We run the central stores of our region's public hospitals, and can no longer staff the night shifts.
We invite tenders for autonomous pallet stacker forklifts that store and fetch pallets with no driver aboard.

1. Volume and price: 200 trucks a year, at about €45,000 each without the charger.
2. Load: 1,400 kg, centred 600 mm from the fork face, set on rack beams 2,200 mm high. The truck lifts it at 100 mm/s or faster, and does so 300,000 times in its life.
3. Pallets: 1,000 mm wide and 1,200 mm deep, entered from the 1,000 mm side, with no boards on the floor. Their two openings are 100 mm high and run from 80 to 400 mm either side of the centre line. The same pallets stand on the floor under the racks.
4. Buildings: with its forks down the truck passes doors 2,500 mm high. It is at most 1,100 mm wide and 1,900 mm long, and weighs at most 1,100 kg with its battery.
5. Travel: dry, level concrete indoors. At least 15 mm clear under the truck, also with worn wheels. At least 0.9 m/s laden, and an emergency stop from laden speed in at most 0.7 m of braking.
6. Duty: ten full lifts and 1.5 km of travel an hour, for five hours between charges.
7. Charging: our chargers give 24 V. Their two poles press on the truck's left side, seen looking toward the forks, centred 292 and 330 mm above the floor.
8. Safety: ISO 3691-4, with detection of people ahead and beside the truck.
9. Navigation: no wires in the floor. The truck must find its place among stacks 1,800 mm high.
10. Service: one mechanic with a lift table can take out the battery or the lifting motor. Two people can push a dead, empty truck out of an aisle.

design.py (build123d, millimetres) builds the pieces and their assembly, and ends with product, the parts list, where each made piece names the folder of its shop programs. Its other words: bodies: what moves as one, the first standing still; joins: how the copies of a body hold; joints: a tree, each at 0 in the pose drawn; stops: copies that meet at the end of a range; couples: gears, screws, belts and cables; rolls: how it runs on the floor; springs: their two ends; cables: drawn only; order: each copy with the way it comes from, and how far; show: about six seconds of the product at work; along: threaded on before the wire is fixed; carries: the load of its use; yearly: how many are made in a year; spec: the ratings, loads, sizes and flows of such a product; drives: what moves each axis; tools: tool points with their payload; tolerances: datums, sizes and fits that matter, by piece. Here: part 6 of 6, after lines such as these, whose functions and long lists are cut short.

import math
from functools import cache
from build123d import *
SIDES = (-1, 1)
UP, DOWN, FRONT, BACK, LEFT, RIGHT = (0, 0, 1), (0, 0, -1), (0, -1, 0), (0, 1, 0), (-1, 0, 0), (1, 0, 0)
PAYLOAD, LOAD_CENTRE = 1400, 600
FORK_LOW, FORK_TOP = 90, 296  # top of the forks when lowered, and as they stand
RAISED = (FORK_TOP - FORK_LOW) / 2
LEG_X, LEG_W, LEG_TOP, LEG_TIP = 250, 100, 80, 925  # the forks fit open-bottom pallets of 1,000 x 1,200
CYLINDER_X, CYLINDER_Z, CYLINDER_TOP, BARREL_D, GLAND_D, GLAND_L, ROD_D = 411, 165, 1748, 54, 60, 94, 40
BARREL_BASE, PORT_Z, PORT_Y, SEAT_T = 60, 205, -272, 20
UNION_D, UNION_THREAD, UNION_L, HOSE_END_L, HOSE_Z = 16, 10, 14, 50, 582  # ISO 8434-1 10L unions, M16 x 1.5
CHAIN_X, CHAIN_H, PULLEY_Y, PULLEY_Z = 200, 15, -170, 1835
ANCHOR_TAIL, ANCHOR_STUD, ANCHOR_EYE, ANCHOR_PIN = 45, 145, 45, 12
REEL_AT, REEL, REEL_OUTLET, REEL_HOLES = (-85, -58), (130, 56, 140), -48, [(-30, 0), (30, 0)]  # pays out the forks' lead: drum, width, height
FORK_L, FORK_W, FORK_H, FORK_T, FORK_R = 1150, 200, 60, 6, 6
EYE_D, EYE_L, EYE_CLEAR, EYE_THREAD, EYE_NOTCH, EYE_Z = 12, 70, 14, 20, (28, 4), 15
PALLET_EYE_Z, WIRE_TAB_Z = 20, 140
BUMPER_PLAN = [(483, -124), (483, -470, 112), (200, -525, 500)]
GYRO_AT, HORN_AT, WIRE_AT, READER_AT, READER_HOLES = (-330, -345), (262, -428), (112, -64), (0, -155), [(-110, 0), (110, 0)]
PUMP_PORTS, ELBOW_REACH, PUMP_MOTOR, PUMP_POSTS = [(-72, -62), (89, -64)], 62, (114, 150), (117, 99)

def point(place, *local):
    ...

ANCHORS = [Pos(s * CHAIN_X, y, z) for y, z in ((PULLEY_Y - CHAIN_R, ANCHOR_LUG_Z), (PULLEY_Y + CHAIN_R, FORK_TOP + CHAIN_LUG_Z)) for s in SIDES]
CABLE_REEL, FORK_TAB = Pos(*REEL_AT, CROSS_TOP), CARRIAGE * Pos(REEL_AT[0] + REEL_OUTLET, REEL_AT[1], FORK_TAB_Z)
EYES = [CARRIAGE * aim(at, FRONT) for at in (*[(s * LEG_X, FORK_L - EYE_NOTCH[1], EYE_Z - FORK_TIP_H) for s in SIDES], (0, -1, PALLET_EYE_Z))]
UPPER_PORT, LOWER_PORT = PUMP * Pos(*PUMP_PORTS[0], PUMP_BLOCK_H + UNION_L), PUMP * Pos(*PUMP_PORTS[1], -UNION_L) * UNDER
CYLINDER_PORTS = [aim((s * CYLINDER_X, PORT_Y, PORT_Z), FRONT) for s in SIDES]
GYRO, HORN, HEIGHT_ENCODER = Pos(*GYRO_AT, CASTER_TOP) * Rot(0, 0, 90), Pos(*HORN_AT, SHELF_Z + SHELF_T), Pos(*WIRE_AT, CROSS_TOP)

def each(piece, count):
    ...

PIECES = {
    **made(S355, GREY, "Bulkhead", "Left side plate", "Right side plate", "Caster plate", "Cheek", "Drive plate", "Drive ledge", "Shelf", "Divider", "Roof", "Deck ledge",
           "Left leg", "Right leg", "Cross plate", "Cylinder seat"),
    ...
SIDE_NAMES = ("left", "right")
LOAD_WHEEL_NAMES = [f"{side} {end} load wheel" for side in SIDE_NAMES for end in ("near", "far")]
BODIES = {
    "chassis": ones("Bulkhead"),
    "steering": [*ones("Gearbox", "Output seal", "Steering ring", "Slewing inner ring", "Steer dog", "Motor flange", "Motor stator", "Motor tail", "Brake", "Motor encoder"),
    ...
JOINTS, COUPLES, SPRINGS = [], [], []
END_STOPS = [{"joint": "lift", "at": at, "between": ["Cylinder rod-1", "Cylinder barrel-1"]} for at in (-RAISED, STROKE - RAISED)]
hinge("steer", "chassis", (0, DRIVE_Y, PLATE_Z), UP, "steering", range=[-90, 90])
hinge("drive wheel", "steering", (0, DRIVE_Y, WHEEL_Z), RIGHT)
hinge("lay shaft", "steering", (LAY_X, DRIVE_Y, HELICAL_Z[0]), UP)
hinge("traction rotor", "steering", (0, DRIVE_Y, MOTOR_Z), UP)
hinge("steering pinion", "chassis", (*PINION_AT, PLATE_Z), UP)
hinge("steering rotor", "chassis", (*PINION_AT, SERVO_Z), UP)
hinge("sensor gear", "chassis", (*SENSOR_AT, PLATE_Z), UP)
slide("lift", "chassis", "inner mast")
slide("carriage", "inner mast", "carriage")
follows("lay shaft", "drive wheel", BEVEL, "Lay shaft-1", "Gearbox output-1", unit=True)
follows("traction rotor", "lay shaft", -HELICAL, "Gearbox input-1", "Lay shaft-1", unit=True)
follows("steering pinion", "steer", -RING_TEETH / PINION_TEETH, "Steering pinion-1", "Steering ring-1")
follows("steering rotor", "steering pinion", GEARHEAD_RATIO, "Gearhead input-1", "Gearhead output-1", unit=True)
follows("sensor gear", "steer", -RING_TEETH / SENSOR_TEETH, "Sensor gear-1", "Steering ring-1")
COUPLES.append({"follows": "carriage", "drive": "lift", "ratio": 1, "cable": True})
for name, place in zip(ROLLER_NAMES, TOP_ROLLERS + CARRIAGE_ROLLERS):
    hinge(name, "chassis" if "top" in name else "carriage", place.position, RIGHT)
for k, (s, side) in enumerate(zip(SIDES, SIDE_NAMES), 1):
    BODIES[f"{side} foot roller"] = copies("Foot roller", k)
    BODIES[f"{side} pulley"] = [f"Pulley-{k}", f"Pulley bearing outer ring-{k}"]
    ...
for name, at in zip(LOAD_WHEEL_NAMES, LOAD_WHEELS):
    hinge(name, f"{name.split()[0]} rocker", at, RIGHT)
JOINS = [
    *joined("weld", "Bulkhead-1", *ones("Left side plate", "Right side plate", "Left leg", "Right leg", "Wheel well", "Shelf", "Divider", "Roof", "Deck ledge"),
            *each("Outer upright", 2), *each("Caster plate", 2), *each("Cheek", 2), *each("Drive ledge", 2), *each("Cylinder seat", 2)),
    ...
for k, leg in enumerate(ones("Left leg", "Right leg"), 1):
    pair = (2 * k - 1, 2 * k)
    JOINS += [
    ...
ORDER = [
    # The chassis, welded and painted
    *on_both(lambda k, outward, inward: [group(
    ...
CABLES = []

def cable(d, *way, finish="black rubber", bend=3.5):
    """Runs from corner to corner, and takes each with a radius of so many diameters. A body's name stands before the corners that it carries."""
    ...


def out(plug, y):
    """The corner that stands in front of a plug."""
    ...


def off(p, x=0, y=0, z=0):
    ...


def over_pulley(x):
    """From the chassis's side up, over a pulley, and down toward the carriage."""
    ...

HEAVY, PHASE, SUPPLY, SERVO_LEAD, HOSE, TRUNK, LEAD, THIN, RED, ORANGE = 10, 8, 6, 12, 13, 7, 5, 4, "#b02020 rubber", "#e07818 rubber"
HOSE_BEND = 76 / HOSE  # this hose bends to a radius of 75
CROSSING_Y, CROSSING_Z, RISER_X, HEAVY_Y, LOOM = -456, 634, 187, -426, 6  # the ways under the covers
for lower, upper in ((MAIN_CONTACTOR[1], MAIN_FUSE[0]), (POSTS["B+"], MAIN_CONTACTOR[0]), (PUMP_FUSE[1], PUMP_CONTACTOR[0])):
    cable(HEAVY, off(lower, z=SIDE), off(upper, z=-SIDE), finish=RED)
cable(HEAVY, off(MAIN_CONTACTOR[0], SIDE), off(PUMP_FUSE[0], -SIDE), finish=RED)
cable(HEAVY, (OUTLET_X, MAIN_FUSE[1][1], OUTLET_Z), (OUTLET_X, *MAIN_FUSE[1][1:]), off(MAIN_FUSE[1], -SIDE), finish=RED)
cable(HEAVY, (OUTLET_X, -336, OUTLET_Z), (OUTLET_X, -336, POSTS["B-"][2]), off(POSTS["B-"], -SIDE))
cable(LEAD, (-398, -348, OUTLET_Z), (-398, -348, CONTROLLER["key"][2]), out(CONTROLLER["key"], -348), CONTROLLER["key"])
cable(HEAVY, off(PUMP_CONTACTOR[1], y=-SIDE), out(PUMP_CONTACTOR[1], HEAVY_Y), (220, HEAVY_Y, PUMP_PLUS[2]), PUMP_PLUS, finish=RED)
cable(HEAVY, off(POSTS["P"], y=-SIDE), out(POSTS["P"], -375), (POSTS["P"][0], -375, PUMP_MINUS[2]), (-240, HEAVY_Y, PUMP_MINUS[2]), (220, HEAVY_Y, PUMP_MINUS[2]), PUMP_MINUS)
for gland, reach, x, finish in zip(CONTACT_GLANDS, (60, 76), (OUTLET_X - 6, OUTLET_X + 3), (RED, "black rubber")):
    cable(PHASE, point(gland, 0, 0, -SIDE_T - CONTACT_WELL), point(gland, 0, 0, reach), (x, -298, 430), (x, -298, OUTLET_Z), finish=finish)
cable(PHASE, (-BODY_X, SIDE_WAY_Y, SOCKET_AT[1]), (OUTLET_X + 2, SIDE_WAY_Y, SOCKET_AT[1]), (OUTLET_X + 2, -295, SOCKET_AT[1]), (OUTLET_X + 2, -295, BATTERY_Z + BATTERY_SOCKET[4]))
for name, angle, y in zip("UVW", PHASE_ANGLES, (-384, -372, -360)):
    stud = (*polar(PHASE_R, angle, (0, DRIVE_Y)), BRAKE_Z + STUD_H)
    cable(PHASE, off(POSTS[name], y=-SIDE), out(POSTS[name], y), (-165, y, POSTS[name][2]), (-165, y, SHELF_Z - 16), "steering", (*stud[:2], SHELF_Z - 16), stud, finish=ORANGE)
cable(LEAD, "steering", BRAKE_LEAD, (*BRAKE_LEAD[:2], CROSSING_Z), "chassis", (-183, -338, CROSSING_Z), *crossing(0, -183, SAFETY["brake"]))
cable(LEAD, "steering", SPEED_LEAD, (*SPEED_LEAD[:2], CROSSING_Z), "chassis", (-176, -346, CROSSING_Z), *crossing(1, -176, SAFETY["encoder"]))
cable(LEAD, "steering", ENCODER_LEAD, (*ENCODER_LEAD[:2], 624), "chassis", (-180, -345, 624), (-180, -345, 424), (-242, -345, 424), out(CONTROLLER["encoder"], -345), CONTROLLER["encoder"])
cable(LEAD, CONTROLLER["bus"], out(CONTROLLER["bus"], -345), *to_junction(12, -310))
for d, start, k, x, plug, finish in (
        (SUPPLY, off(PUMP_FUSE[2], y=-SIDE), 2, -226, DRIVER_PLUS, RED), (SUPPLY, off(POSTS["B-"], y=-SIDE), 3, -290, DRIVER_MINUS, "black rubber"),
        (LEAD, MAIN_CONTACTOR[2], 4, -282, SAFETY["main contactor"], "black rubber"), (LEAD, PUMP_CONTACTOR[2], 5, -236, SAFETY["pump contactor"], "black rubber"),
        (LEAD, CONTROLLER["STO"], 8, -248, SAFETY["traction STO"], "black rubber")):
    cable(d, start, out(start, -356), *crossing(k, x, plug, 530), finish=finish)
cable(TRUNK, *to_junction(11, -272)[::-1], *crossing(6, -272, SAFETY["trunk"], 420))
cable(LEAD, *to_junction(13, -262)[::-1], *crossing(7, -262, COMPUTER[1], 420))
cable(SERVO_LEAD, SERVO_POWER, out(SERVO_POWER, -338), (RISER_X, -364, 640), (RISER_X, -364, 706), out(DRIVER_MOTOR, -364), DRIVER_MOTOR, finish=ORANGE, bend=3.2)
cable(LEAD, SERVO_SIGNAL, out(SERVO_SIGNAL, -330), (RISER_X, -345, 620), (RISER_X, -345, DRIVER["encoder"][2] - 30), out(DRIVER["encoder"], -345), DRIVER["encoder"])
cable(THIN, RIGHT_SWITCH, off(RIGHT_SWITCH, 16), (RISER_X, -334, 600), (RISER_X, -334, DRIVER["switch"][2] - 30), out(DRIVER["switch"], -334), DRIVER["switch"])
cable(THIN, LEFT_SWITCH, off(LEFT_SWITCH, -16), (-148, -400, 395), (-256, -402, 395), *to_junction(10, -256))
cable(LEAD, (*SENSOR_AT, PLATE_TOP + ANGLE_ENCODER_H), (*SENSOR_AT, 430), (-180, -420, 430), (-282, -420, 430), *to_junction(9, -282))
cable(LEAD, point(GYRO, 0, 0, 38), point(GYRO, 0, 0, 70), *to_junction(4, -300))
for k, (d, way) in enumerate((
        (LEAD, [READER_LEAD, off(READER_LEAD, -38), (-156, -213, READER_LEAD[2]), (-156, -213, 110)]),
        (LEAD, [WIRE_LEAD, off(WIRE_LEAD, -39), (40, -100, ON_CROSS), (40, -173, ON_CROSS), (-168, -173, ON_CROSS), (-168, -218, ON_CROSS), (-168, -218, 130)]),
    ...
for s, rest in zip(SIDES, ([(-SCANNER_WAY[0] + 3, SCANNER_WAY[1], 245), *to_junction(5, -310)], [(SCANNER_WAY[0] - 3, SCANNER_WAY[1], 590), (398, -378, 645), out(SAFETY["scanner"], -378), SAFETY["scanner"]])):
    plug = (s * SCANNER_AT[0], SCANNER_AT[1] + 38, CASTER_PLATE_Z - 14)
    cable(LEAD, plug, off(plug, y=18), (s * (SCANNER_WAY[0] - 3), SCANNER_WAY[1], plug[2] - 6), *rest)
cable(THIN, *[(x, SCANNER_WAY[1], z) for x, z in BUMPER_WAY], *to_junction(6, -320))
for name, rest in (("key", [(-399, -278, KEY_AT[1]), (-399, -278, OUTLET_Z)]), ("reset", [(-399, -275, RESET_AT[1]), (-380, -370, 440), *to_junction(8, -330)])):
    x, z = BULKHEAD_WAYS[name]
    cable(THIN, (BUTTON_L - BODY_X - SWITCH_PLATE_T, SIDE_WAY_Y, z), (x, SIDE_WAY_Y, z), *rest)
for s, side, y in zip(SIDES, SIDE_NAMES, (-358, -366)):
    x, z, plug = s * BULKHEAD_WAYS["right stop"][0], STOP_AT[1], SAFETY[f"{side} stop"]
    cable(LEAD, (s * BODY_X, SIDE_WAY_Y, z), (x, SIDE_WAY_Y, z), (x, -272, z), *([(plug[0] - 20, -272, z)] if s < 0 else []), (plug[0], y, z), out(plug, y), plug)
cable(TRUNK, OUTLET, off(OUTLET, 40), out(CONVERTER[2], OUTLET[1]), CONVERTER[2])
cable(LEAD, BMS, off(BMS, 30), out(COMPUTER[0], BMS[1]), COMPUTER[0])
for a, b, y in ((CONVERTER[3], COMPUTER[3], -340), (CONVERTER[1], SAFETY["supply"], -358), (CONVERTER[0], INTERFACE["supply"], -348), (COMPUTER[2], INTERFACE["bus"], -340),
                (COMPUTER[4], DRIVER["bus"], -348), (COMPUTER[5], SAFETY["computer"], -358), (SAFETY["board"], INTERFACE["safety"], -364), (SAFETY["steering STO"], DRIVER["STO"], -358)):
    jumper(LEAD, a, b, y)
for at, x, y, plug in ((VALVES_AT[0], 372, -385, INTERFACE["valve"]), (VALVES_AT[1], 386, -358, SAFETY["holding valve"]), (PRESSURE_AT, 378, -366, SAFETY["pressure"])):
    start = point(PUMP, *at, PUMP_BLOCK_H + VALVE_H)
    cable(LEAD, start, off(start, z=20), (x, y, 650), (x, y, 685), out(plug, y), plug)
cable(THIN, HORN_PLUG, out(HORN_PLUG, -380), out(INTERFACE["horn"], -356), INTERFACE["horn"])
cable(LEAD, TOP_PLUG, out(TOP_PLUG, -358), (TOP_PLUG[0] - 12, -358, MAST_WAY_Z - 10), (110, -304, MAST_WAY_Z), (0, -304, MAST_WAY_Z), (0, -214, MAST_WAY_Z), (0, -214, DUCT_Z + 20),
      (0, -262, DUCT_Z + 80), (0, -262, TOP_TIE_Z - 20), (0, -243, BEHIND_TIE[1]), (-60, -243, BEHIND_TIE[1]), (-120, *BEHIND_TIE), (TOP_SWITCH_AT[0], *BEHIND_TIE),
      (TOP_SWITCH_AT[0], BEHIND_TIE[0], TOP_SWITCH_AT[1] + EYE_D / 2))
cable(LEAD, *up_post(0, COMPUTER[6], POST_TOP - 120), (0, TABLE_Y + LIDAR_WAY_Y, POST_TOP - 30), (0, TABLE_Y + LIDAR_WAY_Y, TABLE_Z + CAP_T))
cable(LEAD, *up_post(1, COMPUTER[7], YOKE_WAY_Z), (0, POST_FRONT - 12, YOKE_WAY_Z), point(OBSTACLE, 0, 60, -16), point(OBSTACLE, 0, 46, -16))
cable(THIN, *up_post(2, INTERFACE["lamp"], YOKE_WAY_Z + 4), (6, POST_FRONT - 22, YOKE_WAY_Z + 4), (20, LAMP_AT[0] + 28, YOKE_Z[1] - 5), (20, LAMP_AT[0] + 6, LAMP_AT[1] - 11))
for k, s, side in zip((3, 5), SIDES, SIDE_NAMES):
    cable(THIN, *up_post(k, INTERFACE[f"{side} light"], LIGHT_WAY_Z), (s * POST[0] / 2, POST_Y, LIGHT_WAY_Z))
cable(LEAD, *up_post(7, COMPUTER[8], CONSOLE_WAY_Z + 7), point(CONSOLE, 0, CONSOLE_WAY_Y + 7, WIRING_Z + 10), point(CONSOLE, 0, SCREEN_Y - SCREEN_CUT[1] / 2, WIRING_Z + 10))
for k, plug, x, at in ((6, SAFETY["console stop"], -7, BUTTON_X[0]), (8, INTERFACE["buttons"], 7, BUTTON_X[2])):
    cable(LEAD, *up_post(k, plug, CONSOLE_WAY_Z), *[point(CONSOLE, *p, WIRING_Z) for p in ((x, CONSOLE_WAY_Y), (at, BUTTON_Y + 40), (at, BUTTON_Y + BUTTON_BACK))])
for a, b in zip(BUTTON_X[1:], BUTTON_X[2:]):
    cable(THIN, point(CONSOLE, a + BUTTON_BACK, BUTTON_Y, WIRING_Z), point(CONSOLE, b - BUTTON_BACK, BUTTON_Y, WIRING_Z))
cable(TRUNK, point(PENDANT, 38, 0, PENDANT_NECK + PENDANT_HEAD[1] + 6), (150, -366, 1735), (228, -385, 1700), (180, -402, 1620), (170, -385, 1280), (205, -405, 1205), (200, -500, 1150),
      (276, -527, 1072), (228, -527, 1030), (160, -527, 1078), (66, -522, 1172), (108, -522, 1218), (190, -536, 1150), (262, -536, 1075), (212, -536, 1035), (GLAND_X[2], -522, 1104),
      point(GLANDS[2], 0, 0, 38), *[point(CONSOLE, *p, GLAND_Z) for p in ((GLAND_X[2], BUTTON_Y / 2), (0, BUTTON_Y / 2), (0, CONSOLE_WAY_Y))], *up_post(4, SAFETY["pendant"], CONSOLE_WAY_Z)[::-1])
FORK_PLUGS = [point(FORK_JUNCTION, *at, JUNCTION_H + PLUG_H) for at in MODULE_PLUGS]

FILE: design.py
cable(SUPPLY, point(CABLE_REEL, REEL_OUTLET, 0, REEL[2]), "carriage", point(FORK_TAB, 0, 0, -10), (*point(FORK_TAB, 0, 0, 0)[:2], FORK_PLUGS[2][2]), out(FORK_PLUGS[2], -80), FORK_PLUGS[2])
for s, eye, plug in zip(SIDES, EYES, FORK_PLUGS):
    x, (_, y, z) = s * (LEG_X - FORK_W / 2 + FORK_T + 3), point(eye, 0, 0, EYE_L)
    cable(THIN, "carriage", (s * LEG_X, y, z), (s * LEG_X, y - 17, z), (x, y - 17, z), (x, -36, z), (x, -36, plug[2]), (s * 48, -36, plug[2]), (s * 48, -68, plug[2]), out(plug, -68), plug)
cable(THIN, "carriage", point(EYES[2], 0, 0, EYE_L), point(EYES[2], 0, 0, EYE_L + 16), out(FORK_PLUGS[3], -80), FORK_PLUGS[3])

# The height encoder's wire, the hoses to the cylinders, and the two BL534 leaf chains
cable(1, point(HEIGHT_ENCODER, 0, 0, 110), "carriage", (*WIRE_AT, FORK_TOP + WIRE_TAB_Z + 4), finish="steel")
for s, fixed, moving in zip(SIDES, ANCHORS, ANCHORS[2:]):
    pin = ANCHOR_STUD - ANCHOR_TAIL + ANCHOR_EYE - ANCHOR_PIN
    cable(CHAIN_H, point(fixed, 0, 0, pin), "inner mast", *over_pulley(s * CHAIN_X), "carriage", point(moving, 0, 0, pin), finish="blackened steel", bend=3.25)
ELBOW_END, (LEFT_END, RIGHT_END, LOWER_END) = (*point(UPPER_PORT, -ELBOW_REACH, 0, 0)[:2], HOSE_Z), (point(port, 0, 0, HOSE_END_L) for port in (*CYLINDER_PORTS, LOWER_PORT))
cable(HOSE, ELBOW_END, off(ELBOW_END, -16), (80, HEAVY_Y, HOSE_Z), (-240, HEAVY_Y, HOSE_Z), (-310, -400, HOSE_Z), (-CYLINDER_X, -400, HOSE_Z), out(LEFT_END, -400), LEFT_END, bend=HOSE_BEND)
cable(HOSE, LOWER_END, off(LOWER_END, z=-12), (CYLINDER_X, LOWER_END[1], PORT_Z + 90), out(RIGHT_END, LOWER_END[1]), RIGHT_END, bend=HOSE_BEND)

product = {
    "name": "Driverless pallet stacker",
    "yearly": 200,
    "pieces": PIECES,
    "bodies": BODIES,
    "joins": JOINS,
    "joints": JOINTS,
    "couples": COUPLES,
    "stops": END_STOPS,
    "springs": SPRINGS,
    "drives": [
        # 4.8 N m x 28 x 0.92; 3000 rpm gives 1.3 m/s. The brake puts 304 N m through the gearbox, and stops the laden truck from 1 m/s in 0.5 m.
        {"joint": "drive wheel", "by": ["Motor stator-1", "Motor rotor-1"], "rated": 123, "peak": 300, "speed": 640, "brake": True},
        # 1.27 N m x 122.5 x 0.88
        {"joint": "steer", "by": ["Servo-1", "Servo rotor-1"], "rated": 137, "peak": 270, "speed": 147, "brake": False},
        # Two 40 mm plungers at 145 bar, and at the relief valve's 160; laden they slow to 57 mm/s.
        {"joint": "lift", "by": ["Cylinder barrel-1", "Cylinder rod-1"], "rated": 36400, "peak": 40000, "speed": 87, "brake": True},
    ],
    "tools": [{"on": "Fork-1", "at": [0, LOAD_CENTRE, FORK_TOP], "payload_kg": PAYLOAD}],
    "rolls": {"along": list(BACK), "driven_by": "drive wheel",
              "wheels": [["drive wheel", "Wheel tyre-1"], *[[name, f"Load wheel-{k}"] for k, name in enumerate(LOAD_WHEEL_NAMES, 1)],
                         *[[f"{side} caster wheel", f"Caster wheel-{k}"] for k, side in enumerate(SIDE_NAMES, 1)]]},
    "tolerances": {"together": [["Inner upright", "Foot tie"]]},
    "cables": CABLES,
    "order": ORDER,
    "show": [{"move": {"lift": -RAISED}, "seconds": 0.6}, {"move": {"drive wheel": -400}, "seconds": 1.2}, {"move": {"lift": 1000}, "seconds": 1.8},
             {"move": {"drive wheel": 0, "lift": 0}, "seconds": 1.6}, {"move": {"steer": 80}, "seconds": 0.7}, {"move": {"steer": -30}, "seconds": 0.7}, {"move": {"steer": 0}, "seconds": 0.4}],
    "carries": [{"on": each("Fork", 2), "newtons": round(PAYLOAD * 9.81)}],
    "spec": {"grams": 1015000, "volts": 24, "size": [2 * BUMPER_PLAN[0][0], None, None]},
}
